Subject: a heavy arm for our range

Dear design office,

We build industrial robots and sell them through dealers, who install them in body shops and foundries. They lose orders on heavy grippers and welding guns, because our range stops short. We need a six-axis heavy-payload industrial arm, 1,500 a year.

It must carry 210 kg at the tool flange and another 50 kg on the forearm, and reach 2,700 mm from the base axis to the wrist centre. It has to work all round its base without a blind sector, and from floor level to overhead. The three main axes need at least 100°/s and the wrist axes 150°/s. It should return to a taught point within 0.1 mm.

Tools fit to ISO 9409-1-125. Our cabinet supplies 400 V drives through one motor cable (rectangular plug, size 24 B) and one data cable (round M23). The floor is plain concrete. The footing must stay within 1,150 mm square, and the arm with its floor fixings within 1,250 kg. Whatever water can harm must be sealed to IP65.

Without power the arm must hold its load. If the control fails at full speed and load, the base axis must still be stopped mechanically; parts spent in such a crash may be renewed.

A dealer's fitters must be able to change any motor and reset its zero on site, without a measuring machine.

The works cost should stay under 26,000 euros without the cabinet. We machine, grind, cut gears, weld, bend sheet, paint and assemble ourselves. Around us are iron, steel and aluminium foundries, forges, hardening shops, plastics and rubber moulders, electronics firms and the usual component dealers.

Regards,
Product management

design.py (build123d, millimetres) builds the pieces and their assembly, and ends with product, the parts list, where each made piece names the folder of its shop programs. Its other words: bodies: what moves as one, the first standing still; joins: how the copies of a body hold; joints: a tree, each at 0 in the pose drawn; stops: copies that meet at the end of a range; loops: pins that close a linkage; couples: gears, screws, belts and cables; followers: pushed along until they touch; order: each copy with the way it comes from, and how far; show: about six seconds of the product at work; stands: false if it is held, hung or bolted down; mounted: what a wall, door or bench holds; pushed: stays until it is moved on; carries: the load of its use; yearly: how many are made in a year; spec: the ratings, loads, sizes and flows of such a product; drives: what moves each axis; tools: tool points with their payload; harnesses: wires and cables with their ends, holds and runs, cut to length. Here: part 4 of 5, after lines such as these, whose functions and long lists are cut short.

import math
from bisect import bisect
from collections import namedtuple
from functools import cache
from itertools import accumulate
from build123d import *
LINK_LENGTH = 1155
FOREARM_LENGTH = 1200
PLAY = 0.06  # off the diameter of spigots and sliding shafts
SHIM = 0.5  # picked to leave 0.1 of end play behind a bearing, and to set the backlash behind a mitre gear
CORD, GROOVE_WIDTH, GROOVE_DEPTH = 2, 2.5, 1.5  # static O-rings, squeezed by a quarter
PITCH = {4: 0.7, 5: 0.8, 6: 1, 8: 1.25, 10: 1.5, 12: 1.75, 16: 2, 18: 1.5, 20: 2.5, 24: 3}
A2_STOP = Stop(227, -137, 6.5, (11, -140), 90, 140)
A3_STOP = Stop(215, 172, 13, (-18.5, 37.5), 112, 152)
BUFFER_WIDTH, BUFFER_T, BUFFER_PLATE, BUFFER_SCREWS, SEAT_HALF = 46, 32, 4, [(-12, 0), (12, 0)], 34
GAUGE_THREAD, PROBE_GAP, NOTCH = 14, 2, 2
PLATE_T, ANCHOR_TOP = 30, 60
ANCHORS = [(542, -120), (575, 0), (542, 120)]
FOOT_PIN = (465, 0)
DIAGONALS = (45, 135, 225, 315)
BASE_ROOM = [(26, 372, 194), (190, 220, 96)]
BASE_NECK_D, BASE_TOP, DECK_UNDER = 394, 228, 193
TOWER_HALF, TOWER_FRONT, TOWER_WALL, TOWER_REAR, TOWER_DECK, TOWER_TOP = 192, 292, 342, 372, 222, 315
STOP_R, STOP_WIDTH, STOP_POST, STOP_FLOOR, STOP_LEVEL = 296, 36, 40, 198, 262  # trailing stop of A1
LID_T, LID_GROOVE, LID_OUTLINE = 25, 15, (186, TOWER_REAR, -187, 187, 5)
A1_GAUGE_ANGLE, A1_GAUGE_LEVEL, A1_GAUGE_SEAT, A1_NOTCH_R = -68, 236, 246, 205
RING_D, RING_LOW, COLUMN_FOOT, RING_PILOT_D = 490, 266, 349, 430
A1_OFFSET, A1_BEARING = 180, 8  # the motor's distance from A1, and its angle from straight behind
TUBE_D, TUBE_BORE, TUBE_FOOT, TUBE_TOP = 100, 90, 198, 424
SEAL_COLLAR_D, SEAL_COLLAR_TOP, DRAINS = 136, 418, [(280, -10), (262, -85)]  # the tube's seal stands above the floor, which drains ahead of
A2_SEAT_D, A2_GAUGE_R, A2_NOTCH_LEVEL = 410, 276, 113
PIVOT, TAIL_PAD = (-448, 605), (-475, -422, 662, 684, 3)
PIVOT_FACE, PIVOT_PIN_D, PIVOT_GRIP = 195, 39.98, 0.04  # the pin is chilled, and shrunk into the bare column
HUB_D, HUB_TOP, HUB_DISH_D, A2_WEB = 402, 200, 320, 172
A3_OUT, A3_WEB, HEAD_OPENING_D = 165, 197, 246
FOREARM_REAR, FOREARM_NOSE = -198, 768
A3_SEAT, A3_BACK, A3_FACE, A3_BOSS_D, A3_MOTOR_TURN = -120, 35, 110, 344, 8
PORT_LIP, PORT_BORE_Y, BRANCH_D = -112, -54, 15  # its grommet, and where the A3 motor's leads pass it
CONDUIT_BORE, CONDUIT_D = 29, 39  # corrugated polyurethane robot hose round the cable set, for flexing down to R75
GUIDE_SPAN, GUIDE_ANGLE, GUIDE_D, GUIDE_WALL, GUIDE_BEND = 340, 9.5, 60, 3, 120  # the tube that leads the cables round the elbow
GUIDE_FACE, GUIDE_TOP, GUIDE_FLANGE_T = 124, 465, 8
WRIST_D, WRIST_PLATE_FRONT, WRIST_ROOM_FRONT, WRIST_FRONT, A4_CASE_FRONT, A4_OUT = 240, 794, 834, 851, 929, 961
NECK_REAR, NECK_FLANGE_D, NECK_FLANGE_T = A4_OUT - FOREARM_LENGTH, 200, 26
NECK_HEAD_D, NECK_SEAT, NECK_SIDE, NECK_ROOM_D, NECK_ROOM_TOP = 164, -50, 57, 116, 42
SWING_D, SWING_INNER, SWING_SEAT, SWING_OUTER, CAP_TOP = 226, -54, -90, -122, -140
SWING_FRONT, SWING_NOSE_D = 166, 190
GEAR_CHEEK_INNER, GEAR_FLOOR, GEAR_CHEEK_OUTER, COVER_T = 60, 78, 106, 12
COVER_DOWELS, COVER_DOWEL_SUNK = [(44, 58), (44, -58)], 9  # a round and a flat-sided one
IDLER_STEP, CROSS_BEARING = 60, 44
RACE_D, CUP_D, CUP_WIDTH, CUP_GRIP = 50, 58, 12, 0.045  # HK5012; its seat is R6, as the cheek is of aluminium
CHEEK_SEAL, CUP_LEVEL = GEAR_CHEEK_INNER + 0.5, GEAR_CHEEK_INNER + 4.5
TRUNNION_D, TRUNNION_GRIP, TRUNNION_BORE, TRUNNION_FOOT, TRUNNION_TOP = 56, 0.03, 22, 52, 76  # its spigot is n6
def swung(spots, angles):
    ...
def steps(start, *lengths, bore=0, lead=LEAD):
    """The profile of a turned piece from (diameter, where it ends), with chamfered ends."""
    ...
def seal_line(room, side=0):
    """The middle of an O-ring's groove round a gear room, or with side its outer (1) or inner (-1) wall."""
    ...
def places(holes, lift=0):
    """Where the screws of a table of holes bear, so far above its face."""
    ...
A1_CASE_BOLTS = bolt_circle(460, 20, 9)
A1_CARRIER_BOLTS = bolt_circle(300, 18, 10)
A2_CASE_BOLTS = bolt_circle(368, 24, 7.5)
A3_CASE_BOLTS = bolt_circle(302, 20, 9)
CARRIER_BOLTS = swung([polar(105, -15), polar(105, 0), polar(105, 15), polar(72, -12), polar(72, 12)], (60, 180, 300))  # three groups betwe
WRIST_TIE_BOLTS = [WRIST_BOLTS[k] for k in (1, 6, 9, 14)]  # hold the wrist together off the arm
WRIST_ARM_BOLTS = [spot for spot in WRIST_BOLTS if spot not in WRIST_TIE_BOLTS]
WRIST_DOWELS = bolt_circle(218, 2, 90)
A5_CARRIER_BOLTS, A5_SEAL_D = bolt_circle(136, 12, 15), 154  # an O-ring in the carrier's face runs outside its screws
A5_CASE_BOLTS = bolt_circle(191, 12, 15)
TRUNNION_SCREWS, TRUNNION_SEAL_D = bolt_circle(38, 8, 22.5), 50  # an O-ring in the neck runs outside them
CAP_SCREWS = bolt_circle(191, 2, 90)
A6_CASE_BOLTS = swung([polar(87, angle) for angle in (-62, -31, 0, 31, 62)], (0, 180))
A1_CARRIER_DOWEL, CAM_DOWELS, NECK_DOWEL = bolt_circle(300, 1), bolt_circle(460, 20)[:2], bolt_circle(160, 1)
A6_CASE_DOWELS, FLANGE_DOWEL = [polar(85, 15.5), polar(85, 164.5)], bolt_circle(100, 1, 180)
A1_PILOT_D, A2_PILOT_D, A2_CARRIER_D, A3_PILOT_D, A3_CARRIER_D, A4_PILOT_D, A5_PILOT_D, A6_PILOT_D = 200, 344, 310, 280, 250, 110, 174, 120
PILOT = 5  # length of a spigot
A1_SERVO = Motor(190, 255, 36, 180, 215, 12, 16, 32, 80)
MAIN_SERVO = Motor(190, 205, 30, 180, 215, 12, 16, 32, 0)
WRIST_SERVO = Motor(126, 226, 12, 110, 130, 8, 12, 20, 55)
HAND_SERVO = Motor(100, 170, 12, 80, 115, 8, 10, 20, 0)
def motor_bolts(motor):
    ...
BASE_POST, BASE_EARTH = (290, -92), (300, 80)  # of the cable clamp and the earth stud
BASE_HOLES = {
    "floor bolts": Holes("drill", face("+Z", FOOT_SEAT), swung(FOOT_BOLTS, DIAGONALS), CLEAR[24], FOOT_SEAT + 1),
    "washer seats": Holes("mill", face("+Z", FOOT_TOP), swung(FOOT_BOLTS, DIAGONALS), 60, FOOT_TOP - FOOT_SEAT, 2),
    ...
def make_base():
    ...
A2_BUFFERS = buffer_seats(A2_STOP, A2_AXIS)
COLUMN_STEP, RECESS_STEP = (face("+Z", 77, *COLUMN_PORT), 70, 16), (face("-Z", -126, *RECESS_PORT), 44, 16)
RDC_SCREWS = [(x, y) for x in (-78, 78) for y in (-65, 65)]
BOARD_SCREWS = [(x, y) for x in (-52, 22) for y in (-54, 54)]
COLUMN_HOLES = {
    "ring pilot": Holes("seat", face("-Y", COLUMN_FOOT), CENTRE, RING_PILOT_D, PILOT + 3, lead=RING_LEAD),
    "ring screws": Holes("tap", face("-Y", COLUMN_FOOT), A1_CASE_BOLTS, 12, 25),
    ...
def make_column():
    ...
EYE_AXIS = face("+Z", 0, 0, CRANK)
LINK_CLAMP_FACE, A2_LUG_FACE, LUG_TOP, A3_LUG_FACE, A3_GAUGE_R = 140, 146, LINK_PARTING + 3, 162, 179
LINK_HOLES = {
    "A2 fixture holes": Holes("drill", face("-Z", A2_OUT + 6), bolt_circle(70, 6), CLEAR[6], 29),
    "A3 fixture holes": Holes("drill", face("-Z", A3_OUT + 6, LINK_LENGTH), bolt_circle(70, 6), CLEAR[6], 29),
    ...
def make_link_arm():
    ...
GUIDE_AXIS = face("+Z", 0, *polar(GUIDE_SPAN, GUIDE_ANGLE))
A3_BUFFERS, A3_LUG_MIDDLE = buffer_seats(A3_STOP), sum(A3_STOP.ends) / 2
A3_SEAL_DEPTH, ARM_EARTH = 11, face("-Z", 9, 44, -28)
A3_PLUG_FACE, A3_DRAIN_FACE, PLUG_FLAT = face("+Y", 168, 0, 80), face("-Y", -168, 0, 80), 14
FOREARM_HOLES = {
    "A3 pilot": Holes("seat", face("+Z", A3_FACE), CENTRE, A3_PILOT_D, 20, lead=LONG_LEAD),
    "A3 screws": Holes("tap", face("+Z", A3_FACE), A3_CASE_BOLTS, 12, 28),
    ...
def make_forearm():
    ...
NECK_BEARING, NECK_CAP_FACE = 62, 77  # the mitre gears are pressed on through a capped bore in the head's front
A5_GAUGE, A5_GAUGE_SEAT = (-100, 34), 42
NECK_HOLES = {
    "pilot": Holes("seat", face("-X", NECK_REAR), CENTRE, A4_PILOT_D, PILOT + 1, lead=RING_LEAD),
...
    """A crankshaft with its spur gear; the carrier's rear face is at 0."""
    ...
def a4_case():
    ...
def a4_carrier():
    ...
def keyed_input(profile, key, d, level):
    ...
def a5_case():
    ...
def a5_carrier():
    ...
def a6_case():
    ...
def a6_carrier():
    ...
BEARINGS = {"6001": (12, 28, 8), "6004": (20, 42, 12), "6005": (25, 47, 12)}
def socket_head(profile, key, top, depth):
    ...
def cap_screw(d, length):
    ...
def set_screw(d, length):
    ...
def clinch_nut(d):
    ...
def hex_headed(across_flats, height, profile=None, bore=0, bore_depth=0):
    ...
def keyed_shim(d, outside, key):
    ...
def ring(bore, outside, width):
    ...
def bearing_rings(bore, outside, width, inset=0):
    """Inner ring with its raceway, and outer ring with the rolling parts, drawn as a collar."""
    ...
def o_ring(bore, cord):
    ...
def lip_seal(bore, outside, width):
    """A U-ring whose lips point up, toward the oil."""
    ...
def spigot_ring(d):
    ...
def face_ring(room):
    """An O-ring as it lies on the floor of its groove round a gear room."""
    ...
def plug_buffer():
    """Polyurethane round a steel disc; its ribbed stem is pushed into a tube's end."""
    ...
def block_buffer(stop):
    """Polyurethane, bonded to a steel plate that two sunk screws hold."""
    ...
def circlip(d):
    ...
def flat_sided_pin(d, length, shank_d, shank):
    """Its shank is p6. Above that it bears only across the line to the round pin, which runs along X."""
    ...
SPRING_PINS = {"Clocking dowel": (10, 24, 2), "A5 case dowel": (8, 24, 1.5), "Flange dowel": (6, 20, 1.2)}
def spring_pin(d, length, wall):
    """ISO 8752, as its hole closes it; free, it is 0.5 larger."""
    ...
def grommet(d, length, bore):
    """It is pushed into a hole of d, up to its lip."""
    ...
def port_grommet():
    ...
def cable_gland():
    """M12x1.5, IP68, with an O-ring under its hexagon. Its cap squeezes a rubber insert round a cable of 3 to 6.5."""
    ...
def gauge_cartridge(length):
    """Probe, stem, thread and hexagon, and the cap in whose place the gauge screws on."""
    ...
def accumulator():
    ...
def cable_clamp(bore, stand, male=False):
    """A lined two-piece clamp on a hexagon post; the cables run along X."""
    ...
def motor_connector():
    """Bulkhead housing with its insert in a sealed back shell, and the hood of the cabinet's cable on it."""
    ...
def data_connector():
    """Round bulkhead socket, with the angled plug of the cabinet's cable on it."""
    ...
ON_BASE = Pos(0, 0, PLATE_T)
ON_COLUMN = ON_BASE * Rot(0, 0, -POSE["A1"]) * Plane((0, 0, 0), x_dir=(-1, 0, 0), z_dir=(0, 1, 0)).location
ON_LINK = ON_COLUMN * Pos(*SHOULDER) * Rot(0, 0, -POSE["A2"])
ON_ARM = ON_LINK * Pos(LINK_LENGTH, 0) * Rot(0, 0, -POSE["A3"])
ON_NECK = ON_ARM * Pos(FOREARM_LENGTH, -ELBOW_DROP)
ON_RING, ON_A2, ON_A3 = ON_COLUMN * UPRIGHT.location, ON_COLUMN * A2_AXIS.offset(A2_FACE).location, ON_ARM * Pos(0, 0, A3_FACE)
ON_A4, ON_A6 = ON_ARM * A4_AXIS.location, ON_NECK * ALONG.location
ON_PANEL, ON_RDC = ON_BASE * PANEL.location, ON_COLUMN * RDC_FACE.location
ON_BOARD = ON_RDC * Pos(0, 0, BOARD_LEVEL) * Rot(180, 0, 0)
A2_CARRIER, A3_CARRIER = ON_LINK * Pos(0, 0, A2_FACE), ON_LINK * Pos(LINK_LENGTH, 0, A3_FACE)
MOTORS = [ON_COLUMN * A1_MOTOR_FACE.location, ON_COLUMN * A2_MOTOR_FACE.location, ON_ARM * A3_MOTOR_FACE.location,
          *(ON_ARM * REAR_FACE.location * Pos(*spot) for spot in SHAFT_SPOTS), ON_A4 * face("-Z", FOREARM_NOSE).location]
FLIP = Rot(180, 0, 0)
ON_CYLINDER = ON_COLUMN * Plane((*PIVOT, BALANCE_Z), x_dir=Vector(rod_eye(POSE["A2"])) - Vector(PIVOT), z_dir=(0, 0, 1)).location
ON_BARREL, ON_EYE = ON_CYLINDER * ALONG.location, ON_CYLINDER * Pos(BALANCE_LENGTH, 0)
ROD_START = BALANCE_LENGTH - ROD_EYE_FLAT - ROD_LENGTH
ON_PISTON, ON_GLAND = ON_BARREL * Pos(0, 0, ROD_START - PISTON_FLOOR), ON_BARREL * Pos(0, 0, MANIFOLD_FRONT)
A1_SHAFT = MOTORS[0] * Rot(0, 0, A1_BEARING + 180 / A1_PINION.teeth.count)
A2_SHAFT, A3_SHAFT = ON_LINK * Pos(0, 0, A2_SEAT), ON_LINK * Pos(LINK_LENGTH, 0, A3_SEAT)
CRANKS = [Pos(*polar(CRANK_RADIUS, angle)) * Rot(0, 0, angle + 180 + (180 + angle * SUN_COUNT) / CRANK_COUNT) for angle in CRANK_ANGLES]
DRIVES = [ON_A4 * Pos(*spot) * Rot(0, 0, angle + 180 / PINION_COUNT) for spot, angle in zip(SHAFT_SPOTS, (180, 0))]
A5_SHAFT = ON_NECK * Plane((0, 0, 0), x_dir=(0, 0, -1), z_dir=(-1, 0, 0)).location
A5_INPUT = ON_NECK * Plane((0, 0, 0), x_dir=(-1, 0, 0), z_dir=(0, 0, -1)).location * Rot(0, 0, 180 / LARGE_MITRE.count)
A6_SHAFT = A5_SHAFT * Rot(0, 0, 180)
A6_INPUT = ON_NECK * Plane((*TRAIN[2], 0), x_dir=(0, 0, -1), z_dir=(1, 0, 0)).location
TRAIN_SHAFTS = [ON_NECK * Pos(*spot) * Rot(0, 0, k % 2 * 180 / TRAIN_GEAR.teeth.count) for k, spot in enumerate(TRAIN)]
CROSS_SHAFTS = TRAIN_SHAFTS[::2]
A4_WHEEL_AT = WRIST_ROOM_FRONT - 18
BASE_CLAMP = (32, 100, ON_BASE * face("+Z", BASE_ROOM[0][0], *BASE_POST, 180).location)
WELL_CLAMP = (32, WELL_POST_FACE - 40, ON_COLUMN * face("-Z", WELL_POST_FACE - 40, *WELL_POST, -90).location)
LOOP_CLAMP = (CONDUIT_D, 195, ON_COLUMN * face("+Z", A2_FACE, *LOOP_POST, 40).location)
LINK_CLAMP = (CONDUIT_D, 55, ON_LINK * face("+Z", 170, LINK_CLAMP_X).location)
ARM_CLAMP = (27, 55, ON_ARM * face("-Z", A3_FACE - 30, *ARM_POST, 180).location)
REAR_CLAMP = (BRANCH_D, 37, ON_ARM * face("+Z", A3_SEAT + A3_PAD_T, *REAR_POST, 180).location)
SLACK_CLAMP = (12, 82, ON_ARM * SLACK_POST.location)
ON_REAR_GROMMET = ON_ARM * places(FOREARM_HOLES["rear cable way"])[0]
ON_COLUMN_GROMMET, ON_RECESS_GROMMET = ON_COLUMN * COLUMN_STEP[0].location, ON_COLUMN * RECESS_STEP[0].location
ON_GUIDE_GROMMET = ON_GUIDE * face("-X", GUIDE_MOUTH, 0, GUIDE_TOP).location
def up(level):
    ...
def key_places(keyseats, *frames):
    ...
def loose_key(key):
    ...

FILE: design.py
PINION_BEARINGS = [drive * up(level) for drive in DRIVES for level in (WRIST_ROOM_FRONT, WRIST_PLATE_FRONT - 12)]
HOLLOW_BEARINGS = [A5_SHAFT * up(level) for level in (NECK_BEARING, HOLLOW_END - 12)]
TRAIN_BEARINGS = [frame * up(level) for frame, low in zip(TRAIN_SHAFTS, (CROSS_BEARING, GEAR_FLOOR - 8, CROSS_BEARING)) for level in (low, GEAR_CHEEK_OUTER)]
EYE_BEARINGS = [ON_CYLINDER * up(-EYE_BEARING[2]), ON_CYLINDER, ON_EYE * up(-EYE_BEARING[2] / 2)]
ON_CAM, ON_PIVOT = ON_RING * up(RING_LOW - CAM_T), ON_COLUMN * Pos(*PIVOT, PIVOT_FACE)
PINION_SET_SCREWS = [frame * FLIP * HOLLOW_SHAFT_HOLE.on.location for frame in (A2_SHAFT, A3_SHAFT)]
# Five oil rooms, each with plugs to fill and to drain: A1, A2, A3, the wrist up to the A5 reducer, and the swing housing.
OIL_PLUGS = [*(ON_COLUMN * place for place in places(COLUMN_HOLES["A2 oil plugs"])), ON_ARM * A3_PLUG_FACE.location, ON_A4 * WRIST_PLUG_FACE.location, *(ON_CYLINDER * end.location for end in GALLERY_ENDS)]
TAPER_PLUGS = [*(ON_COLUMN * place for place in places(COLUMN_HOLES["A1 oil plugs"])), ON_ARM * A3_DRAIN_FACE.location,
               *(ON_NECK * holes[name].on.location for holes in (NECK_HOLES, SWING_HOLES) for name in ("oil plug", "oil drain"))]
# Each cartridge's seat, and how far that lies from the face with the notch.
GAUGES = {"A1": (ON_RING * A1_GAUGE_HOLES["gauge"].on.location, A1_GAUGE_SEAT - A1_NOTCH_R), "A2": (ON_LINK * LINK_HOLES["A2 gauge"].on.location, LUG_TOP - A2_NOTCH_LEVEL),
          "A3": (ON_LINK * LINK_HOLES["A3 gauge"].on.location, LUG_TOP - A3_FACE), "A4": (ON_A4 * A4_GAUGE_HOLES["gauge"].on.location, A4_GAUGE_SEAT - A4_NOTCH_R),
          "A5": (ON_NECK * NECK_HOLES["gauge"].on.location, A5_GAUGE_SEAT - SWING_INNER)}
BUFFER_SEATS = [frame * seat.location for frame, seats in ((ON_COLUMN, A2_BUFFERS), (ON_ARM, A3_BUFFERS)) for seat in seats]
EARTH_STUDS = [ON_BASE * Pos(*BASE_EARTH, BASE_ROOM[0][0]), *(frame * places(holes["earth stud"])[0] for frame, holes in ((ON_COLUMN, COLUMN_HOLES), (ON_LINK, LINK_HOLES), (ON_ARM, FOREARM_HOLES)))]
EARTH_COLLAR, LUG_T = 10, 1.2
CLOCKING_DOWELS = [frame * place for frame, holes in ((ON_BASE, BASE_HOLES["carrier dowel"]), (ON_NECK, NECK_HOLES["flange dowel"]), (ON_NECK, SWING_HOLES["A6 dowels"]), (ON_NECK, NECK_HOLES["carrier dowels"]))
                   for place in places(holes, -13)]


def cartridge(axis):
    seat, reach = GAUGES[axis]
    return seat * gauge_cartridge(reach - PROBE_GAP)


if __name__ == "__main__":
    floor_plate, coupling, spline_sleeve, connecting_shaft = make_floor_plate(), make_coupling(), make_spline_sleeve(), make_connecting_shaft()
    large_mitre, small_mitre, train_gear, cross_shaft, mitre_spacer = mitre(LARGE_MITRE), mitre(SMALL_MITRE), wheel(TRAIN_GEAR), make_cross_shaft(), make_mitre_spacer()
    main_rotor, wrist_stator, wrist_rotor, crankshaft, vessel = rotor(MAIN_SERVO), stator(WRIST_SERVO, WRIST_SOCKETS), rotor(WRIST_SERVO), crank(), accumulator()
    anchor, anchor_nut, floor_bolt = turned(steps(-ANCHOR_TOP, (16, 0))), hex_headed(24, 14.8, bore=16), hex_headed(36, 15, steps(-55, (24, 1)))
    locating_pin, dowel, board_post = turned(steps(0, (20, 60))), turned(steps(0, (8, 50))), hex_headed(7, BOARD_POST, steps(-10, (4, 1)), 4, 9)
    oil_plug, taper_plug, cover_dowel = socket_head(steps(-12, (18, 0), (23, 4)), 8, 4, 8), set_screw(18, 8), turned(steps(0, (6, 16)))
    a1_buffer, a2_buffer, a3_buffer, crush_sleeve = plug_buffer(), block_buffer(A2_STOP), block_buffer(A3_STOP), make_crush_sleeve()
    fit_bolt, case_dowel, entry_gland, gland_nut = hex_headed(18, 7.5, steps(-135, (12, -111), (FIT_BOLT_D, 1))), spring_pin(*SPRING_PINS["A5 case dowel"]), cable_gland(), hex_headed(15, 3, bore=12)
    cam_dowel, clocking_dowel, earth_stud = turned(steps(0, (16, 55))), spring_pin(*SPRING_PINS["Clocking dowel"]), hex_headed(13, EARTH_COLLAR, steps(-10, (8, EARTH_COLLAR + 12)))
    plate_nut, connector_nut, earth_nut, pinion_set_screw = clinch_nut(5), clinch_nut(4), hex_headed(13, 6.8, bore=8), set_screw(6, 10)
    small_key, train_key, flat_key = loose_key(SMALL_KEY), loose_key(TRAIN_KEY), loose_key(FLAT_KEY)
    small_bearing, pinion_bearing, hollow_bearing = (bearing_rings(*size) for size in BEARINGS.values())
    eye_bearing, rod_seal = bearing_rings(*EYE_BEARING, 0.5), lip_seal(ROD_D, ROD_SEALS[0].d, 5.7)
    anchors = [Pos(*spot, PLATE_T) for spot in swung(ANCHORS, DIAGONALS)]

    assembly = Compound(children=[
        ON_BASE * make_base(),  # Base-1
        *[Rot(0, 0, angle) * floor_plate for angle in DIAGONALS],  # Floor plate
        *[place * up(ANCHOR_TOP - PLATE_T) * anchor for place in anchors],  # Anchor
        *[place * ring(17, 30, 3) for place in anchors],  # Anchor washer
        *[place * up(3) * anchor_nut for place in anchors],  # Anchor nut
        Rot(0, 0, DIAGONALS[1]) * Pos(*FOOT_PIN) * locating_pin,  # Locating pin-1
        Rot(0, 0, DIAGONALS[3]) * Pos(*FOOT_PIN) * flat_sided_pin(20, 60, 20.03, PLATE_T),  # Flat-sided pin-1
        *[ON_BASE * place * ring(25, 56, 6) for place in places(BASE_HOLES["floor bolts"])],  # Floor washer
        *[ON_BASE * place * floor_bolt for place in places(BASE_HOLES["floor bolts"], 6)],  # Floor bolt
        ON_BASE * up(STOP_FLOOR) * make_stop_slider(),  # Stop slider-1
        *[ON_BASE * seat.location * crush_sleeve for seat in CRUSH_SEATS],  # Crush sleeve
        *[ON_BASE * seat.location * up(CRUSH_LENGTH) * a1_buffer for seat in CRUSH_SEATS],  # A1 buffer
        ON_BASE * up(TOWER_TOP) * make_stop_lid(),  # Stop lid-1
        *[ON_BASE * place * cap_screw(10, 40) for place in places(BASE_HOLES["lid screws"], LID_T)],  # Lid screw
        ON_BASE * make_connector_box(),  # Connector box-1
        *[ON_BASE * place * ring(8.4, 15, 0.8) for place in places(BASE_HOLES["box screws"], BOX_T)],  # Serrated washer
        *[ON_BASE * place * cap_screw(8, 16) for place in places(BASE_HOLES["box screws"], BOX_T + 0.8)],  # Box screw
        ON_PANEL * make_connector_plate(),  # Connector plate-1
        *[ON_BASE * place * cap_screw(5, 10) for place in places(PANEL_HOLES, BOX_T)],  # Plate screw
        *[ON_BASE * place * FLIP * plate_nut for place in places(PANEL_HOLES, -BOX_T)],  # Plate nut
        ON_PANEL * Pos(*MOTOR_SOCKET, BOX_T) * motor_connector(),  # Motor connector-1
        *[ON_PANEL * place * cap_screw(4, 10) for place in places(SOCKET_HOLES, 4)],  # Connector screw
        *[ON_PANEL * place * FLIP * connector_nut for place in places(SOCKET_HOLES, -BOX_T)],  # Connector nut
        ON_PANEL * Pos(*DATA_SOCKET, BOX_T) * data_connector(),  # Data connector-1
        ON_PANEL * Pos(*DATA_SOCKET, -10) * hex_headed(30, 10, bore=20),  # Data connector nut-1
        ON_PANEL * Pos(*EARTH_STUD, BOX_T) * hex_headed(13, 5.3, steps(-20, (8, 1))),  # Earth bolt-1
        *[place * earth_nut for place in (*(ON_PANEL * Pos(*EARTH_STUD, level) for level in (-6.8, -13.6 - LUG_T)), *(place * up(EARTH_COLLAR + LUG_T) for place in EARTH_STUDS))],  # Earth nut
        *[place * earth_stud for place in EARTH_STUDS],  # Earth stud
        *[place * clocking_dowel for place in CLOCKING_DOWELS],  # Clocking dowel
        cartridge("A1"),  # A1 gauge cartridge-1
        cartridge("A2"),  # A2 gauge cartridge-1
        cartridge("A3"),  # A3 gauge cartridge-1
        cartridge("A4"),  # A4 gauge cartridge-1
        cartridge("A5"),  # A5 gauge cartridge-1
        BASE_CLAMP[2] * cable_clamp(*BASE_CLAMP[:2], male=True),  # Base clamp-1
        ON_BASE * up(TUBE_FOOT) * make_cable_tube(),  # Cable tube-1
        ON_BASE * up(TUBE_FOOT + TUBE_GROOVE) * spigot_ring(TUBE_D),  # Tube O-ring-1
        ON_BASE * up(BASE_ROOM[1][0]) * FLIP * grommet(TUBE_BORE, 20, TUBE_BORE - 6),  # Tube grommet-1

        ON_BASE * a1_carrier(),  # A1 reducer carrier-1
        ON_RING * a1_case(),  # A1 reducer case-1
        ON_RING * Rot(0, 0, 180 + A1_BEARING) * a1_centre_gear(),  # A1 reducer centre gear-1
        ON_BASE * up(BASE_TOP - PILOT / 2) * spigot_ring(A1_PILOT_D),  # A1 carrier O-ring-1
        ON_RING * up(COLUMN_FOOT + PILOT / 2) * spigot_ring(RING_PILOT_D),  # A1 case O-ring-1
        *[ON_BASE * Pos(*spot, DECK_UNDER) * FLIP * cap_screw(16, 60) for spot in A1_CARRIER_BOLTS],  # A1 carrier screw
        *[ON_RING * Pos(*spot, RING_LOW) * FLIP * cap_screw(12, 100) for spot in A1_CASE_BOLTS[2:-2]],  # Ring screw
        ON_CAM * make_stop_cam(),  # Stop cam-1
        *[ON_CAM * Pos(*spot) * FLIP * fit_bolt for spot in CAM_BOLTS],  # Cam screw
        *[ON_CAM * Pos(*spot) * cam_dowel for spot in CAM_DOWELS],  # Cam dowel
        ON_COLUMN * make_column(),  # Column-1
        ON_RING * up(SEAL_COLLAR_TOP - 12) * ring(TUBE_D, 120, 12),  # Tube seal-1
        MOTORS[0] * stator(A1_SERVO, A1_SOCKETS),  # A1 motor-1
        A1_SHAFT * rotor(A1_SERVO),  # A1 rotor-1
        A1_SHAFT * up(-A1_SERVO.reach) * wheel(A1_PINION),  # A1 pinion-1
        A1_SHAFT * up(-A1_SERVO.reach - 3) * ring(13, 37, 3),  # Pinion washer-1
        A1_SHAFT * up(-A1_SERVO.reach - 3) * FLIP * hex_headed(18, 7.5, steps(-20, (12, 1))),  # Pinion bolt-1
        *[motor * up(-PILOT / 2) * spigot_ring(MAIN_SERVO.spigot) for motor in MOTORS[:3]],  # Main motor O-ring
        *[motor * Pos(*spot, MAIN_SERVO.flange) * cap_screw(12, 35) for motor in MOTORS[:3:2] for spot in motor_bolts(MAIN_SERVO)],  # Main motor screw
        *[place * oil_plug for place in OIL_PLUGS],  # Oil plug
        *[place * taper_plug for place in TAPER_PLUGS],  # Taper plug
        ON_RDC * make_entry_plate(),  # Entry plate-1
        *[ON_RDC * Pos(*spot) * FLIP * entry_gland for spot in ENTRY_GLANDS],  # Entry gland
        *[ON_RDC * Pos(*spot, ENTRY_T) * gland_nut for spot in ENTRY_GLANDS],  # Entry gland nut
        *[ON_RDC * Pos(*spot, ENTRY_T) * ring(4.1, 7, POST_SEAL_T) for spot in BOARD_SCREWS],  # Post washer
        *[ON_RDC * Pos(*spot, ENTRY_T + POST_SEAL_T) * board_post for spot in BOARD_SCREWS],  # Board post
        ON_BOARD * make_resolver_board(),  # Resolver board-1
        *[ON_RDC * Pos(*spot, BOARD_LEVEL) * cap_screw(4, 8) for spot in BOARD_SCREWS],  # Board screw
        ON_RDC * up(ENTRY_T) * make_resolver_gasket(),  # Resolver gasket-1
        ON_RDC * up(ENTRY_T + GASKET_GAP) * make_resolver_cover(),  # Resolver cover-1
        *[ON_RDC * Pos(*spot, ENTRY_T) * ring(6.3, SLEEVE_D, GASKET_GAP + RDC_FLANGE) for spot in RDC_SCREWS],  # Cover sleeve
        *[ON_RDC * Pos(*spot, ENTRY_T + GASKET_GAP + RDC_FLANGE) * cap_screw(6, 20) for spot in RDC_SCREWS],  # Resolver cover screw
        WELL_CLAMP[2] * cable_clamp(*WELL_CLAMP[:2]),  # Well clamp-1
        WELL_CLAMP[2] * up(-40) * FLIP * cap_screw(10, 55),  # Well clamp screw-1
        LOOP_CLAMP[2] * cable_clamp(*LOOP_CLAMP[:2], male=True),  # Loop clamp-1
        ON_COLUMN_GROMMET * grommet(*COLUMN_STEP[1:], CONDUIT_D),  # Column grommet-1

        ON_RECESS_GROMMET * grommet(*RECESS_STEP[1:], BRANCH_D),  # Recess grommet-1

        ON_A2 * reducer_case(A2_REDUCER),  # A2 reducer case-1
        A2_CARRIER * reducer_carrier(A2_REDUCER),  # A2 reducer carrier-1
        *[A2_CARRIER * up(A2_REDUCER.rear) * place * crankshaft for place in CRANKS],  # A2 reducer crank
        ON_A2 * up(-10) * o_ring(A2_PILOT_D - 5, 3),  # A2 O-ring-1
        *[ON_A2 * Pos(*spot, A2_REDUCER.flange) * cap_screw(12, 50) for spot in A2_CASE_BOLTS],  # A2 case screw
        MOTORS[1] * stator(MAIN_SERVO, A2_SOCKETS),  # A2 motor-1
        A2_SHAFT * FLIP * main_rotor,  # A2 rotor-1
        A2_SHAFT * make_a2_pinion(),  # A2 pinion-1
        *[place * pinion_set_screw for place in PINION_SET_SCREWS],  # Pinion set screw
        *[MOTORS[1] * Pos(*spot, MAIN_SERVO.flange) * cap_screw(12, 30) for spot in motor_bolts(MAIN_SERVO)],  # A2 motor screw
        *[seat * a2_buffer for seat in BUFFER_SEATS[:2]],  # A2 buffer
        *[seat * Pos(*spot, BUFFER_PLATE) * cap_screw(6, 16) for seat in BUFFER_SEATS for spot in BUFFER_SCREWS],  # Buffer screw
        ON_LINK * make_link_arm(),  # Link arm-1
        *[ON_LINK * Pos(*spot, A2_WEB) * cap_screw(16, 60) for spot in CARRIER_BOLTS],  # A2 carrier screw
        LINK_CLAMP[2] * cable_clamp(*LINK_CLAMP[:2]),  # Cable clamp-1
        *[clamp[2] * up(-30) * FLIP * cap_screw(10, 45) for clamp in (LINK_CLAMP, ARM_CLAMP)],  # Cable clamp screw

        ON_CYLINDER * make_rear_eye(),  # Rear eye-1
        ON_BARREL * up(BARREL_START) * make_barrel(),  # Barrel-1
        ON_CYLINDER * make_manifold(),  # Manifold-1
        ON_GLAND * make_gland(),  # Gland-1
        *[ON_GLAND * Pos(*spot, 15) * cap_screw(10, 30) for spot in GLAND_BOLTS],  # Gland screw
        ON_GLAND * up((GLAND_RING.start + GLAND_RING.end) / 2) * o_ring(56, 4),  # Bore seal-1
        ON_GLAND * up(ROD_GUIDE.start + 0.1) * ring(ROD_D + PLAY, ROD_GUIDE.d, 14.8),  # Rod guide ring-1
        *[ON_GLAND * up(groove.end) * FLIP * rod_seal for groove in ROD_SEALS],  # Rod seal
        ON_GLAND * up(WIPER.start) * lip_seal(ROD_D, WIPER.d, 4.8),  # Rod wiper-1
        *[ON_CYLINDER * port.location * ring(18.2, 22, SEAL_RING) for port in (*PORTS, GAUGE_PORT, FILLING_PORT)],  # Port sealing ring
        *[ON_CYLINDER * port.location * up(SEAL_RING) * vessel for port in PORTS],  # Accumulator
        ON_CYLINDER * GAUGE_PORT.location * up(SEAL_RING) * hex_headed(22, 10, steps(-14, (18, 10), (63, 34), lead=1.5)),  # Pressure gauge-1
        ON_CYLINDER * FILLING_PORT.location * up(SEAL_RING) * hex_headed(22, 8, steps(-14, (18, 4), (16, 16), (19, 32), lead=1)),  # Filling valve-1
        ON_CYLINDER * BREATHER_PORT.location * hex_headed(17, 7, steps(-10, (10, 4), (16, 20), lead=1)),  # Breather-1
        ON_PISTON * make_piston(),  # Piston-1
        ON_PISTON * up(PISTON_SEAL.start) * lip_seal(PISTON_SEAL.d, BORE_D, 7.3),  # Piston seal-1
        *[ON_PISTON * up(groove.start + 0.1) * ring(groove.d, BORE_D - PLAY, 9.5) for groove in PISTON_GUIDES],  # Piston guide ring
        ON_PISTON * up((SOCKET_RING.start + SOCKET_RING.end) / 2) * o_ring(34, 3),  # Piston O-ring-1
        ON_PISTON * up(PISTON_SEAT) * FLIP * cap_screw(20, 45),  # Piston screw-1
        ON_BARREL * up(ROD_START) * make_piston_rod(),  # Piston rod-1
        ON_BARREL * up(ROD_START + ROD_LENGTH + 26) * turned(steps(-58, (20, 0))),  # Rod stud-1
        ON_EYE * make_rod_eye(),  # Rod eye-1
        *[place * eye_bearing[0] for place in EYE_BEARINGS],  # Eye bearing inner
        *[place * eye_bearing[1] for place in EYE_BEARINGS],  # Eye bearing outer
        ON_PIVOT * make_pivot_pin(),  # Pivot pin-1
        ON_PIVOT * ring(PIN_D + 0.1, 50, 2),  # Support washer-1
        ON_PIVOT * up(PIVOT_END) * ring(17, 50, 3),  # Pivot washer-1
        ON_PIVOT * up(PIVOT_END + 3) * hex_headed(24, 10, steps(-25, (16, 1))),  # Pivot bolt-1
        ON_LINK * EYE_AXIS.location * make_eye_pin(),  # Eye pin-1
        ON_LINK * EYE_AXIS.location * up(HUB_TOP - 2) * make_eye_spacer(),  # Eye spacer-1
        *[ON_LINK * place * cap_screw(6, 20) for place in places(LINK_HOLES["pin screws"], 8)],  # Eye pin screw

        ON_ARM * make_forearm(),  # Forearm-1
        ON_A3 * reducer_case(A3_REDUCER),  # A3 reducer case-1
        A3_CARRIER * reducer_carrier(A3_REDUCER),  # A3 reducer carrier-1
        *[A3_CARRIER * up(A3_REDUCER.rear) * place * crankshaft for place in CRANKS],  # A3 reducer crank
        ON_A3 * up(-10) * o_ring(A3_PILOT_D - 5, 3),  # A3 O-ring-1
        *[ON_A3 * Pos(*spot, A3_REDUCER.flange) * cap_screw(12, 50) for spot in A3_CASE_BOLTS],  # A3 case screw
        *[ON_LINK * Pos(LINK_LENGTH, 0) * Pos(*spot, A3_WEB) * cap_screw(16, 60) for spot in CARRIER_BOLTS],  # A3 carrier screw
        ON_ARM * up(A3_BACK - A3_SEAL_DEPTH) * ring(35, 47, 7),  # A3 shaft seal-1
        MOTORS[2] * stator(MAIN_SERVO, A3_SOCKETS),  # A3 motor-1
        A3_SHAFT * FLIP * main_rotor,  # A3 rotor-1
        A3_SHAFT * make_a3_pinion(),  # A3 pinion-1
        *[seat * a3_buffer for seat in BUFFER_SEATS[2:]],  # A3 buffer
        ON_ARM * Rot(0, 0, GUIDE_ANGLE) * make_cable_guide(),  # Cable guide-1
        ON_ARM * GUIDE_AXIS.offset(GUIDE_FACE).location * make_guide_flange(),  # Guide flange-1
        *[ON_ARM * place * cap_screw(10, 25) for place in places(FOREARM_HOLES["guide screws"], GUIDE_FLANGE_T)],  # Guide screw
        ON_GUIDE_GROMMET * grommet(GUIDE_D - 2 * GUIDE_WALL, 20, CONDUIT_D),  # Guide grommet-1
        ON_ARM * port_grommet(),  # Port grommet-1
        ON_REAR_GROMMET * grommet(44, 13, BRANCH_D),  # Rear grommet-1
        REAR_CLAMP[2] * cable_clamp(*REAR_CLAMP[:2], male=True),  # Rear clamp-1
        ARM_CLAMP[2] * cable_clamp(*ARM_CLAMP[:2]),  # Arm clamp-1
        SLACK_CLAMP[2] * cable_clamp(*SLACK_CLAMP[:2], male=True),  # Slack clamp-1

        *[motor * wrist_stator for motor in MOTORS[3:5]],  # Wrist motor
        *[drive * up(FOREARM_REAR) * FLIP * wrist_rotor for drive in DRIVES],  # Wrist rotor
        *[ON_ARM * place * cap_screw(8, 35) for place in places(FOREARM_HOLES["rear motor screws"], WRIST_SERVO.flange)],  # Wrist motor screw
        *[motor * up(-PILOT / 2) * spigot_ring(WRIST_SERVO.spigot) for motor in MOTORS[3:5]],  # Wrist motor O-ring
        *[drive * up(DRIVE_START + COUPLING_BODY) * connecting_shaft for drive in DRIVES],  # Connecting shaft
        *[drive * up(DRIVE_START) * coupling for drive in DRIVES],  # Coupling
        *[drive * up(DRIVE_END) * FLIP * spline_sleeve for drive in DRIVES],  # Spline sleeve
        *[drive * up(DRIVE_START) * place * cap_screw(5, 16) for drive in DRIVES for place in places(COUPLING_HOLES["screws"])],  # Coupling screw
        DRIVES[0] * make_a4_pinion(),  # A4 pinion-1
        DRIVES[1] * make_a5_pinion(),  # A5 pinion-1
        *[place * pinion_bearing[0] for place in PINION_BEARINGS],  # Pinion bearing inner
        *[place * pinion_bearing[1] for place in PINION_BEARINGS],  # Pinion bearing outer
        *[drive * up(FOREARM_NOSE + 3) * ring(20, 35, 7) for drive in DRIVES],  # Pinion seal
        *[drive * up(WRIST_ROOM_FRONT + 12) * ring(30, 41.9, SHIM) for drive in DRIVES],  # Pinion shim
        ON_A4 * up(WRIST_PLATE_FRONT) * face_ring(WRIST_GEAR_ROOM),  # Plate O-ring-1
        ON_A4 * make_wrist_plate(),  # Wrist plate-1
        ON_A4 * make_wrist_housing(),  # Wrist housing-1
        *[ON_A4 * Pos(*spot, FOREARM_NOSE - 14) * dowel for spot in WRIST_DOWELS],  # Wrist dowel
        *[ON_A4 * Pos(*spot, A4_SCREW_SEAT) * cap_screw(10, 140) for spot in WRIST_TIE_BOLTS],  # Wrist tie screw
        *[ON_A4 * Pos(*spot, A4_SCREW_SEAT) * cap_screw(10, 180) for spot in WRIST_ARM_BOLTS],  # Wrist screw
        ON_A4 * a4_case(),  # A4 reducer case-1
        ON_A4 * a4_carrier(),  # A4 reducer carrier-1
        *[ON_A4 * up(level) * spigot_ring(A4_PILOT_D) for level in (WRIST_FRONT - PILOT / 2, A4_OUT + PILOT / 2)],  # A4 O-ring
        ON_A4 * up(A4_WHEEL_AT) * keyed_input(steps(0, (40, 20), (48, 29), (40, 110), bore=28), FLAT_KEY, 40, 10),  # A4 reducer input-1
        ON_A4 * up(A4_WHEEL_AT) * make_a4_wheel(),  # A4 wheel-1
        ON_NECK * make_neck(),  # Neck-1
        ON_A6 * up(NECK_CAP_FACE - 8) * turned(steps(0, (52, 7))),  # Neck cap-1
        *[ON_A4 * place * cap_screw(10, 45) for place in places(A4_CARRIER_HOLES, NECK_FLANGE_T)],  # Neck screw

        A5_SHAFT * make_hollow_shaft(),  # Hollow shaft-1
        A5_SHAFT * up(HOLLOW_END - 12 - A5_WHEEL.hub_end) * make_a5_wheel(),  # A5 wheel-1
        *[place * flat_key for place in key_places(HOLLOW_SHAFT.keyseats, A5_SHAFT)],  # Flat key
        *[place * hollow_bearing[0] for place in HOLLOW_BEARINGS],  # Hollow shaft bearing inner
        *[place * hollow_bearing[1] for place in HOLLOW_BEARINGS],  # Hollow shaft bearing outer
        HOLLOW_BEARINGS[0] * up(12) * turned(steps(0, (32, 1), (45, 15), bore=25, lead=0.3)),  # Shaft collar-1
        *[place * large_mitre for place in (A5_SHAFT, A5_INPUT)],  # Large mitre
        *[place * up(NECK_BEARING - SHIM) * keyed_shim(25, 35, FLAT_KEY) for place in (A5_SHAFT, A5_INPUT)],  # Large shim
        ON_NECK * a5_case(),  # A5 reducer case-1
        ON_NECK * a5_carrier(),  # A5 reducer carrier-1
        ON_NECK * up(NECK_SEAT - GROOVE_DEPTH + CORD / 2) * o_ring(A5_SEAL_D - CORD, CORD),  # A5 O-ring-1
        ON_NECK * up(A5_CASE_RING) * spigot_ring(A5_PILOT_D),  # A5 case O-ring-1
        *[ON_NECK * place * case_dowel for place in places(SWING_HOLES["A5 dowels"], -13)],  # A5 case dowel
        A5_INPUT * keyed_input(steps(HOLLOW_START, (25, NECK_BEARING), (32, -A5_REAR)), FLAT_KEY, 25, MITRE_KEY_LEVEL),  # A5 reducer input-1
        *[ON_NECK * Pos(*spot, A5_SCREW_SEAT) * FLIP * cap_screw(10, 80) for spot in A5_CARRIER_BOLTS],  # A5 carrier screw
        *[ON_NECK * Pos(*spot, A5_FLANGE) * FLIP * cap_screw(8, 35) for spot in A5_CASE_BOLTS],  # A5 case screw
        ON_NECK * make_swing_housing(),  # Swing housing-1
        ON_NECK * up(SWING_OUTER) * FLIP * make_swing_cap(),  # Swing cap-1
        ON_NECK * up(SWING_OUTER + PILOT / 2) * spigot_ring(CAP_SEAT_D),  # Cap O-ring-1
        *[ON_NECK * Pos(*spot, SWING_INNER) * ring(6.4, 12, 1.6) for spot in CAP_SCREWS],  # Cap screw washer
        *[ON_NECK * Pos(*spot, SWING_SEAT + GROOVE_WIDTH / 2) * o_ring(6, CORD) for spot in CAP_SCREWS],  # Cap screw O-ring
        *[ON_NECK * Pos(*spot, SWING_INNER + 1.6) * cap_screw(6, 75) for spot in CAP_SCREWS],  # Swing cap screw

        MOTORS[5] * stator(HAND_SERVO, HAND_SOCKETS),  # A6 motor-1
        A6_SHAFT * up(FOREARM_LENGTH - FOREARM_NOSE) * rotor(HAND_SERVO),  # A6 rotor-1
        *[MOTORS[5] * Pos(*spot, HAND_SERVO.flange) * cap_screw(8, 25) for spot in motor_bolts(HAND_SERVO)],  # A6 motor screw
        MOTORS[5] * up(-PILOT / 2) * spigot_ring(HAND_SERVO.spigot),  # A6 motor O-ring-1
        A6_SHAFT * make_inner_shaft(),  # Inner shaft-1
        *[A5_SHAFT * up(HOLLOW_START + level) * ring(12 + PLAY, 16, 10) for level in (0, NEEDLE_SPAN)],  # Needle bearing
        *[place * small_mitre for place in (A6_SHAFT, *CROSS_SHAFTS, A6_INPUT)],  # Small mitre
        *[place * keyed_shim(12, 18, SMALL_KEY) for place in (*(frame * up(MITRE_BACK) for frame in (A6_SHAFT, *CROSS_SHAFTS, A6_INPUT)), A6_SHAFT * up(CLIP_LEVEL - SHIM))],  # Small shim
        *[A6_SHAFT * up(level) * ring(*THRUST_BEARING) for level in (MITRE_BACK + SHIM, HOLLOW_END)],  # Thrust bearing
        A6_SHAFT * up(CLIP_LEVEL) * circlip(CLIP_GROOVE.d),  # Circlip-1
        *[place * cross_shaft for place in CROSS_SHAFTS],  # Cross shaft
        *[place * mitre_spacer for place in CROSS_SHAFTS],  # Mitre spacer
        TRAIN_SHAFTS[1] * make_idler_shaft(),  # Idler shaft-1
        *[place * up(TRAIN_LOW) * train_gear for place in TRAIN_SHAFTS],  # Train gear
        *[place * small_key for place in key_places(INNER_SHAFT.keyseats, A6_SHAFT) + key_places(CROSS_SHAFT.keyseats[:1], *CROSS_SHAFTS)],  # Small key
        *[place * train_key for place in key_places([TRAIN_KEYSEAT], *TRAIN_SHAFTS)],  # Train key
        *[place * small_bearing[0] for place in TRAIN_BEARINGS],  # Train bearing inner
        *[place * small_bearing[1] for place in TRAIN_BEARINGS],  # Train bearing outer
        *[place * up(GEAR_CHEEK_OUTER + 8) * ring(22, 27.9, SHIM) for place in TRAIN_SHAFTS],  # Train shim
        ON_NECK * make_trunnion(),  # Trunnion-1
        ON_NECK * up(TRUNNION_FOOT - GROOVE_DEPTH + CORD / 2) * o_ring(TRUNNION_SEAL_D - CORD, CORD),  # Trunnion O-ring-1
        *[ON_NECK * place * cap_screw(5, 35) for place in places(TRUNNION_HOLES)],  # Trunnion screw
        ON_NECK * up(NECK_SEAL_TOP - 4) * ring(16, NECK_SEAL_D, 4),  # Neck seal-1
        ON_NECK * up(CHEEK_SEAL) * ring(RACE_D, CUP_D, CUP_LEVEL - CHEEK_SEAL),  # Cheek seal-1
        ON_NECK * up(CUP_LEVEL) * ring(RACE_D + PLAY, CUP_D, CUP_WIDTH),  # Cheek bearing-1
        ON_NECK * up(GEAR_CHEEK_OUTER) * FLIP * face_ring(GEAR_POCKET),  # Cover O-ring-1
        ON_NECK * Pos(*COVER_DOWELS[0], GEAR_CHEEK_OUTER - COVER_DOWEL_SUNK) * cover_dowel,  # Cover dowel-1
        ON_NECK * Pos(*COVER_DOWELS[1], GEAR_CHEEK_OUTER - COVER_DOWEL_SUNK) * Rot(0, 0, 90) * flat_sided_pin(6, 16, 6.02, COVER_DOWEL_SUNK),  # Flat-sided dowel-1
        ON_NECK * up(GEAR_CHEEK_OUTER) * make_side_cover(),  # Side cover-1
        *[ON_NECK * place * cap_screw(6, 20) for place in places(SWING_HOLES["cover screws"], COVER_T - COVER_SINK)],  # Cover screw
        ON_A6 * a6_case(),  # A6 reducer case-1
        ON_A6 * a6_carrier(),  # A6 reducer carrier-1
        ON_A6 * up(SWING_FRONT - PILOT / 2) * spigot_ring(A6_PILOT_D),  # A6 O-ring-1
        A6_INPUT * keyed_input(steps(INNER_START, (12, MITRE_BACK + SHIM), (20, 70)), SMALL_KEY, 12, 28),  # A6 reducer input-1
        *[ON_A6 * Pos(*spot, A6_SCREW_SEAT) * cap_screw(6, 30) for spot in A6_CASE_BOLTS],  # A6 case screw
        ON_A6 * up(A6_OUT) * make_tool_flange(),  # Tool flange-1
        ON_A6 * Pos(*FLANGE_DOWEL[0], A6_OUT - 8) * spring_pin(*SPRING_PINS["Flange dowel"]),  # Flange dowel-1
        *[ON_A6 * place * cap_screw(8, 25) for place in places(A6_CARRIER_HOLES, FLANGE_T - FLANGE_SINK)],  # Flange screw
    ])


# ================================================================ the product
def at(frame, *point):
    return [round(v, 3) for v in (frame * Pos(*(point or (0, 0, 0)))).position]


def way(frame, *direction):
    return [round(v, 6) for v in (frame * Pos(*(direction or (0, 0, 1)))).position - frame.position]


def copies(name, *numbers):
    """copies("Pin", 3) is Pin-1 to Pin-3, copies("Pin", 5, 8) is Pin-5 to Pin-8."""
    first, last = numbers if len(numbers) == 2 else (1, *numbers)
    return [f"{name}-{k}" for k in range(first, last + 1)]


def ones(names):
    """The copies in a list of names; a name without a number means its first copy."""
    return [name if name.rpartition("-")[2].isdigit() else name + "-1" for name in names.split(", ")]


def several(count, names):
    """The first so many copies of each name in a list."""
    return [copy for name in names.split(", ") for copy in copies(name, count)]


def thread(d, start, end, male=False, pitch=None):
    return {"male": male, "d": d, "pitch": pitch or PITCH[d], "from": start, "to": end}


def stud(d, length, pitch=None):
    return [thread(d, [0, 0, 0], [0, 0, -length], True, pitch)]


def tapped(*tables):
    return [thread(holes.d, at(place), at(place, 0, 0, -holes.depth)) for holes in tables if holes.kind in ("tap", "through") for place in places(holes)]


ORANGE, BLACK, MOTOR_GREY, PALE = "#ff9000 paint", "#38383a paint", "#3e3e40 paint", "#d2cfcf paint"
IRON, CAST_ALUMINIUM, MILD, WELDABLE, GEAR_STEEL, TOUGH = "ductile iron", "aluminium A356", "mild steel S235", "structural steel S355", "case-hardening steel 16MnCr5", "alloy steel 42CrMo4"
MADE = {
    "Base": (IRON, BLACK, *BASE_HOLES.values()), "Column": (IRON, ORANGE, *COLUMN_HOLES.values()), "Link arm": (IRON, ORANGE, *LINK_HOLES.values()), "Neck": (IRON, ORANGE, *NECK_HOLES.values()),
    "Forearm": (CAST_ALUMINIUM, ORANGE, *FOREARM_HOLES.values()), "Swing housing": (CAST_ALUMINIUM, ORANGE, *SWING_HOLES.values()),
    **{name: ("aluminium 6061-T6", ORANGE) for name in ("Swing cap", "Wrist plate", "Wrist housing", "Side cover")}, "Tool flange": (TOUGH, "blackened steel"),
    "Floor plate": (WELDABLE, BLACK), "Stop slider": (WELDABLE, "blackened steel"), "Stop cam": (IRON, ORANGE), "Stop lid": (WELDABLE, BLACK),
    "Connector box": ("steel DC01", BLACK), "Connector plate": ("steel DC01", BLACK), "Cable tube": (WELDABLE, "chrome"), "Cable guide": (MILD, BLACK), "Guide flange": (MILD, BLACK),
    "Resolver cover": ("PC-ABS", "#38383a plastic"), "Resolver board": ("FR4", "green"), "Resolver gasket": ("foam", "black rubber"), "Entry plate": ("aluminium 5052-H32", "aluminium"),
    "Rear eye": (WELDABLE, BLACK), "Barrel": (WELDABLE, BLACK), "Manifold": (WELDABLE, BLACK), "Rod eye": (WELDABLE, BLACK), "Gland": ("steel C45", "blackened steel"),
    "Piston": ("steel C45", "steel"), "Piston rod": ("hardened shaft steel", "chrome"), "Pivot pin": (TOUGH, "blackened steel"), "Eye pin": (TOUGH, "blackened steel"),
    **{name: ("steel C45", "steel") for name in ("Eye spacer", "Mitre spacer")}, **{name: (WELDABLE, "blackened steel") for name in ("Connecting shaft", "Spline sleeve")},
    "Coupling": (WELDABLE, "blackened steel", *COUPLING_HOLES.values()),
    **{name: (TOUGH, "steel") for name in ("Cross shaft", "Idler shaft")}, **{name: ("hardened shaft steel", "steel") for name in ("Hollow shaft", "Inner shaft")},
    **{name: (GEAR_STEEL, "steel") for name in ("A2 pinion", "A3 pinion", "A4 pinion", "A5 pinion", "A4 wheel", "A5 wheel", "Trunnion")}, "Crush sleeve": (MILD, "blackened steel"),
}

# Screws and the rod's stud are of grade 10.9; they, the set screws and the other studs go in with thread locker.
SCREWS = {"Lid screw": "M10x40", "Box screw": "M8x16", "Plate screw": "M5x10", "Connector screw": "M4x10", "A1 carrier screw": "M16x60", "Ring screw": "M12x100",
          "Main motor screw": "M12x35", "Board screw": "M4x8", "Resolver cover screw": "M6x20", "Well clamp screw": "M10x55", "A2 case screw": "M12x50", "A2 carrier screw": "M16x60",
          "Cable clamp screw": "M10x45", "Gland screw": "M10x30", "Piston screw": "M20x45", "Eye pin screw": "M6x20", "A3 case screw": "M12x50", "A3 carrier screw": "M16x60",
          "Guide screw": "M10x25", "Wrist motor screw": "M8x35", "Wrist tie screw": "M10x140", "Wrist screw": "M10x180", "Neck screw": "M10x45", "A5 carrier screw": "M10x80",
          "A5 case screw": "M8x35", "A6 motor screw": "M8x25", "Cover screw": "M6x20", "A6 case screw": "M6x30", "Flange screw": "M8x25", "A2 motor screw": "M12x30", "Swing cap screw": "M6x75",
          "Buffer screw": "M6x16", "Coupling screw": "M5x16", "Trunnion screw": "M5x35"}
SPIGOTS = {"Tube": TUBE_D, "A1 carrier": A1_PILOT_D, "A1 case": RING_PILOT_D, "Main motor": MAIN_SERVO.spigot, "Wrist motor": WRIST_SERVO.spigot, "A6 motor": HAND_SERVO.spigot,
           "A4": A4_PILOT_D, "A5 case": A5_PILOT_D, "A6": A6_PILOT_D, "Cap": CAP_SEAT_D}


def bought(name, finish, grams, threads=(), material="steel"):
    return {"bought": name, "finish": finish, "material": material, "grams": grams, **({"threads": threads} if threads else {})}


def servo(axis, rating, case_grams, rotor_grams, *holes):
    name = f"AC servo motor 400 V {rating} with shaft seal, resolver, thermistor and 24 V holding brake ({axis})"
    return {f"{axis} motor": bought(name, MOTOR_GREY, case_grams), f"{axis} rotor": bought(name, "steel", rotor_grams, tapped(*holes))}


def reducer(axis, rating, holes, case_holes=(), **parts):
    name = f"cycloidal reducer {rating} with main bearings and lip seals"
    threads = {"carrier": tapped(*holes), "case": tapped(*case_holes)}
    return {f"{axis} reducer {part.replace('_', ' ')}": bought(name, ORANGE if part in threads else "steel", grams, threads.get(part)) for part, grams in parts.items()}


PIECES = {
    **{name: {"folder": name.lower().replace(" ", "_"), "material": material, "finish": finish, **({"threads": tapped(*tables)} if tables else {})} for name, (material, finish, *tables) in MADE.items()},
    **{name: {"bought": "ISO4762 " + size, "finish": "blackened steel"} for name, size in SCREWS.items()},
    **servo("A1", "7 kW 30 Nm 25 A, to 5300 rpm,", 19000, 7000, A1_SHAFT_HOLE),
    **{name: piece for axis in ("A2", "A3") for name, piece in servo(axis, "6.6 kW 27 Nm 22.5 A, to 5300 rpm, hollow shaft ISO 14 6x21x25,", 17500, 6500, HOLLOW_SHAFT_HOLE).items()},
    **servo("Wrist", "3.1 kW 9 Nm 10 A, to 7200 rpm,", 8500, 3000), **servo("A6", "2 kW 6 Nm 6 A, to 6000 rpm, hollow shaft with square DIN 79 9,", 4800, 1500),
    **reducer("A1", "51.4:1 5000 Nm, hollow,", [A1_CARRIER_HOLES], A1_GAUGE_HOLES.values(), case=42000, carrier=70000, centre_gear=9000),
    **reducer("A2", "267:1 7000 Nm", [carrier_holes(A2_REDUCER)], case=20000, carrier=66000, crank=1700),
    **reducer("A3", "253:1 4900 Nm", [carrier_holes(A3_REDUCER)], case=11000, carrier=31000, crank=1700),
    **reducer("A4", "65:1 1600 Nm, hollow,", [A4_CARRIER_HOLES], A4_GAUGE_HOLES.values(), case=11000, carrier=16000, input=650),
    **reducer("A5", "71:1 1600 Nm", [], case=3000, carrier=8500, input=420),
    **reducer("A6", "155:1 800 Nm", [A6_CARRIER_HOLES], case=3500, carrier=3300, input=100),
    "Anchor": {**bought("resin anchor rod M16, drawn down to the floor", "zinc steel", 90, stud(16, ANCHOR_TOP)), "hosted": True},  # it is bonded 125 deep into the concrete, not screwed into a machine
    "Anchor washer": {"bought": "ISO7089 M16"}, "Anchor nut": {"bought": "ISO4032 M16"}, "Floor bolt": {"bought": "ISO4017 M24x55"},
    "Floor washer": bought("conical spring washer DIN 6796 M24", "zinc steel", 90), "Locating pin": {"bought": "ISO2338 20x60"}, "Wrist dowel": {"bought": "ISO2338 8x50"},
    "Earth bolt": {"bought": "ISO4017 M8x20"}, "Earth nut": {"bought": "ISO4032 M8"}, "Data connector nut": {"bought": "ISO4035 M20x1.5"}, "Rod stud": {"bought": "ROD M20x58"},
    "Motor connector": bought("heavy-duty connector 24 B, modular, 500 V 40 A, with an IP65 back shell and gland", PALE, 900, material="aluminium"),
    "Data connector": bought("round bulkhead connector M23 8-pole 7 A", PALE, 220, stud(20, BOX_T + 14, 1.5), "zinc"),
    "Board post": bought(f"hexagon spacer M4x{BOARD_POST}, male and female", "brass", 11, [*stud(4, 10), thread(4, [0, 0, BOARD_POST], [0, 0, BOARD_POST - 9])], "brass"),
    "Post washer": bought("bonded sealing washer M4, 4.1x7x1", "zinc steel", 0.2), "Entry gland": {"bought": "GLAND M12"},
    "Entry gland nut": bought("lock nut M12x1.5 for a cable gland", "brass", 2, [thread(12, [0, 0, 0], [0, 0, 3], pitch=1.5)], "brass"),
    "Oil plug": bought("screw plug DIN 908 M18x1.5 with seal", "blackened steel", 28, stud(18, 12)), "Taper plug": bought("taper screw plug DIN 906 M18x1.5", "blackened steel", 13, stud(18, 8)),
    "Plate nut": {"bought": "CLINCH M5"}, "Connector nut": {"bought": "CLINCH M4"}, "Cover dowel": {"bought": "ISO2338 6x16"}, "Cover sleeve": bought("spacer sleeve 6.3x8x6", "zinc steel", 1),
    "Pinion set screw": {"bought": "ISO4026 M6x10"}, "Pinion bolt": {"bought": "ISO4017 M12x20"},
    "Pivot bolt": {"bought": "ISO4017 M16x25", "finish": "blackened steel"}, "Pivot washer": bought("large washer ISO 7093 M16", "blackened steel", 41),
    "Pinion washer": bought("large washer ISO 7093 M12", "steel", 22), "Support washer": bought("support washer DIN 988 40x50x2", "steel", 11),
    "Pinion shim": bought("shim washer DIN 988 30x42x0.5", "steel", 2.6), "Train shim": bought("shim washer DIN 988 22x28x0.5", "steel", 0.9),
    "Shaft collar": bought("slit clamp collar 25x45x15 with its screw", "blackened steel", 120),
    **{name: bought(f"spiral mitre gear, module {size.module}, {size.count} teeth, case-hardened, one of a lapped left and right pair", "steel", grams)
       for name, size, grams in (("Large mitre", LARGE_MITRE, 350), ("Small mitre", SMALL_MITRE, 90))},
    **{name: bought(f"spur gear m{size.teeth.module} z{size.teeth.count}, case-hardened, flanks ground to ISO 1328 grade 6, keyed bore {size.shaft}", "steel", grams)  # they run at up to 18 m/s
       for name, size, grams in (("A1 pinion", A1_PINION, 500), ("Train gear", TRAIN_GEAR, 350))},
    "Large shim": bought("arbor shim with keyway 25x35x0.5", "steel", 1.8), "Small shim": bought("arbor shim with keyway 12x18x0.5", "steel", 0.6),
    "Thrust bearing": bought("thrust ball bearing F12-21M 12x21x5", "steel", 6), "Circlip": bought("retaining ring DIN 471 12x1", "blackened steel", 0.5, material="spring steel"),
    **{f"{axis} gauge cartridge": bought(f"zero-point gauge cartridge M10x{reach - PROBE_GAP:g}, probe travel 5.5, with cap", "blackened steel", round(15 + 0.4 * reach), stud(10, GAUGE_THREAD))
       for axis, (_, reach) in GAUGES.items()},
    "A1 buffer": bought(f"tube-end buffer {CRUSH_D}x{A1_BUFFER_T}, polyurethane round a steel disc", "black plastic", 55, material="TPU"),
    "Cam screw": bought("fit bolt DIN 609 M12x135, grade 10.9", "blackened steel", 150, [thread(12, [0, 0, -111], [0, 0, -135], True)]),
    **{f"{axis} buffer": bought(f"block buffer {BUFFER_WIDTH}x{stop.high - stop.low}x{BUFFER_T}, polyurethane on a steel plate", "black plastic", grams) for axis, stop, grams in (("A2", A2_STOP, 140), ("A3", A3_STOP, 115))},
    "Cam dowel": bought("hardened dowel pin ISO 8734 16x55", "steel", 86),
    "Flat-sided pin": bought("diamond locating pin 20x60, ground, shank p6", "steel", 120), "Earth stud": bought("earthing stud M8 with hexagon collar", "brass", 21, [*stud(8, 10), thread(8, [0, 0, EARTH_COLLAR], [0, 0, EARTH_COLLAR + 12], True)], "brass"),
    **{name: bought(f"slotted spring pin ISO 8752 {d}x{length}, heavy duty", "blackened steel", grams, material="spring steel") for (name, (d, length, _)), grams in zip(SPRING_PINS.items(), (9, 5.5, 2.7))},
    "Flat-sided dowel": bought("diamond locating pin 6x16, ground, shank p6", "steel", 3),
    "Serrated washer": bought("serrated lock washer DIN 6798 A 8.4", "zinc steel", 0.8), "Cap screw washer": {"bought": "ISO7089 M6"},
    "Neck cap": bought("sealing cap VK 52x7", "black rubber", 20, material="rubber NBR"),
    "Accumulator": bought("diaphragm accumulator 0.95 l 330 bar, nitrogen 130 bar", "#55565a paint", 4200, stud(18, 14)),
    "Pressure gauge": bought("pressure gauge 63, 400 bar, with rupture disc", BLACK, 220, stud(18, 14)),
    "Filling valve": bought("filling coupling M18x1.5 630 bar, with check valve and cap", "blackened steel", 80, stud(18, 14)), "Breather": bought("sintered breather plug M10", "blackened steel", 25, stud(10, 10)),
    "Rear clamp": bought("lined cable clamp 18 on a stud post M10", "black plastic", 80, stud(10, 16)),
    **{f"{name} grommet": bought(f"split cable grommet {size}", "black rubber", grams, material="rubber NBR")
       for name, size, grams in (("Tube", "90", 30), ("Column", "70", 105), ("Recess", "44", 32), ("Guide", "54", 42), ("Port", "44x112, oval", 85), ("Rear", "44", 27))},
    "Base clamp": bought("lined cable clamp 32 on a stud post M10", "black plastic", 230, stud(10, 16)),
    "Well clamp": bought("lined cable clamp 32 on a post M10", "black plastic", 210, [thread(10, [0, 0, 0], [0, 0, 18])]),
    "Cable clamp": bought(f"conduit clamp {CONDUIT_D} with a cable insert, on a short post M10", "black plastic", 130, [thread(10, [0, 0, 0], [0, 0, 18])]),
    "Loop clamp": bought(f"conduit clamp {CONDUIT_D} with a cable insert, on a long post M10", "black plastic", 490, stud(10, 16)),
    "Arm clamp": bought("lined cable clamp 27 on a short post M10", "black plastic", 120, [thread(10, [0, 0, 0], [0, 0, 18])]),
    "Slack clamp": bought("lined cable clamp 12 on a stud post M10", "black plastic", 190, stud(10, 16)),
    **{name: bought(f"radial shaft seal DIN 3760 {size}", "black rubber", grams, material="rubber FKM")
       for name, size, grams in (("Tube seal", "100x120x12", 70), ("A3 shaft seal", "35x47x7", 10), ("Pinion seal", "20x35x7", 8), ("Neck seal", "16x28x4", 4), ("Cheek seal", "50x58x4", 5))},
    **{f"{name} O-ring": {"bought": f"ORING {d - 2 * GROOVE_DEPTH:g}x{CORD}"} for name, d in SPIGOTS.items()},
    **{f"{name} O-ring": bought(f"O-ring of {CORD} mm cord, {seal_line(room).outer_wire().length:.0f} round", "black rubber", 2, material="rubber NBR")
       for name, room in (("Plate", WRIST_GEAR_ROOM), ("Cover", GEAR_POCKET))},
    "A2 O-ring": {"bought": f"ORING {A2_PILOT_D - 5}x3"}, "A3 O-ring": {"bought": f"ORING {A3_PILOT_D - 5}x3"},
    "A5 O-ring": {"bought": f"ORING {A5_SEAL_D - CORD}x{CORD}"}, "Cap screw O-ring": {"bought": f"ORING 6x{CORD}"}, "Trunnion O-ring": {"bought": f"ORING {TRUNNION_SEAL_D - CORD}x{CORD}"},
    "Bore seal": {"bought": "ORING 56x4"}, "Piston O-ring": {"bought": "ORING 34x3"},  # both static, of 90 Shore, behind gaps of 0.03
    **{name: bought(text + ", polyurethane", "#2a5caa plastic", grams, material="TPU")
       for name, text, grams in (("Piston seal", "piston lip seal ISO 5597 60x50x7.3, 400 bar", 6), ("Rod seal", "rod lip seal ISO 5597 35x43x5.7, 400 bar", 3), ("Rod wiper", "rod wiper ISO 6195 35x43x4.8", 2))},
    **{f"{name} guide ring": {**bought(f"guide tape {size}, bronze-filled PTFE, scarf-cut", "#6b5a3c plastic", 8, material="PTFE"), "flexible": True} for name, size in (("Piston", "1.5x9.5"), ("Rod", "1.5x14.8"))},
    "Port sealing ring": bought("sealing ring DIN 7603 A 18x22x1.5", "copper", 1.6, material="copper"),
    **{name: bought(f"parallel key DIN 6885 A {key.width}x{key.height}x{key.length}", "steel", grams)
       for name, key, grams in (("Flat key", FLAT_KEY, 5), ("Small key", SMALL_KEY, 1.4), ("Train key", TRAIN_KEY, 2.4))},
    **{f"{name} bearing {part}": {"bought": "BEARING " + number} for name, number in zip(("Train", "Pinion", "Hollow shaft"), BEARINGS) for part in ("inner", "outer")},
    **{f"Eye bearing {part}": bought("cylindrical roller bearing NNF 5008 40x68x38, sealed", "steel", grams) for part, grams in (("inner", 170), ("outer", 380))},
    "Needle bearing": bought("drawn cup needle bearing HK1210", "steel", 5), "Cheek bearing": bought("drawn cup needle bearing HK5012", "steel", 45),
}

BODIES = {
    "base": ones("Base"),
    "stop": [*ones("Stop slider"), *several(2, "Crush sleeve, A1 buffer")],
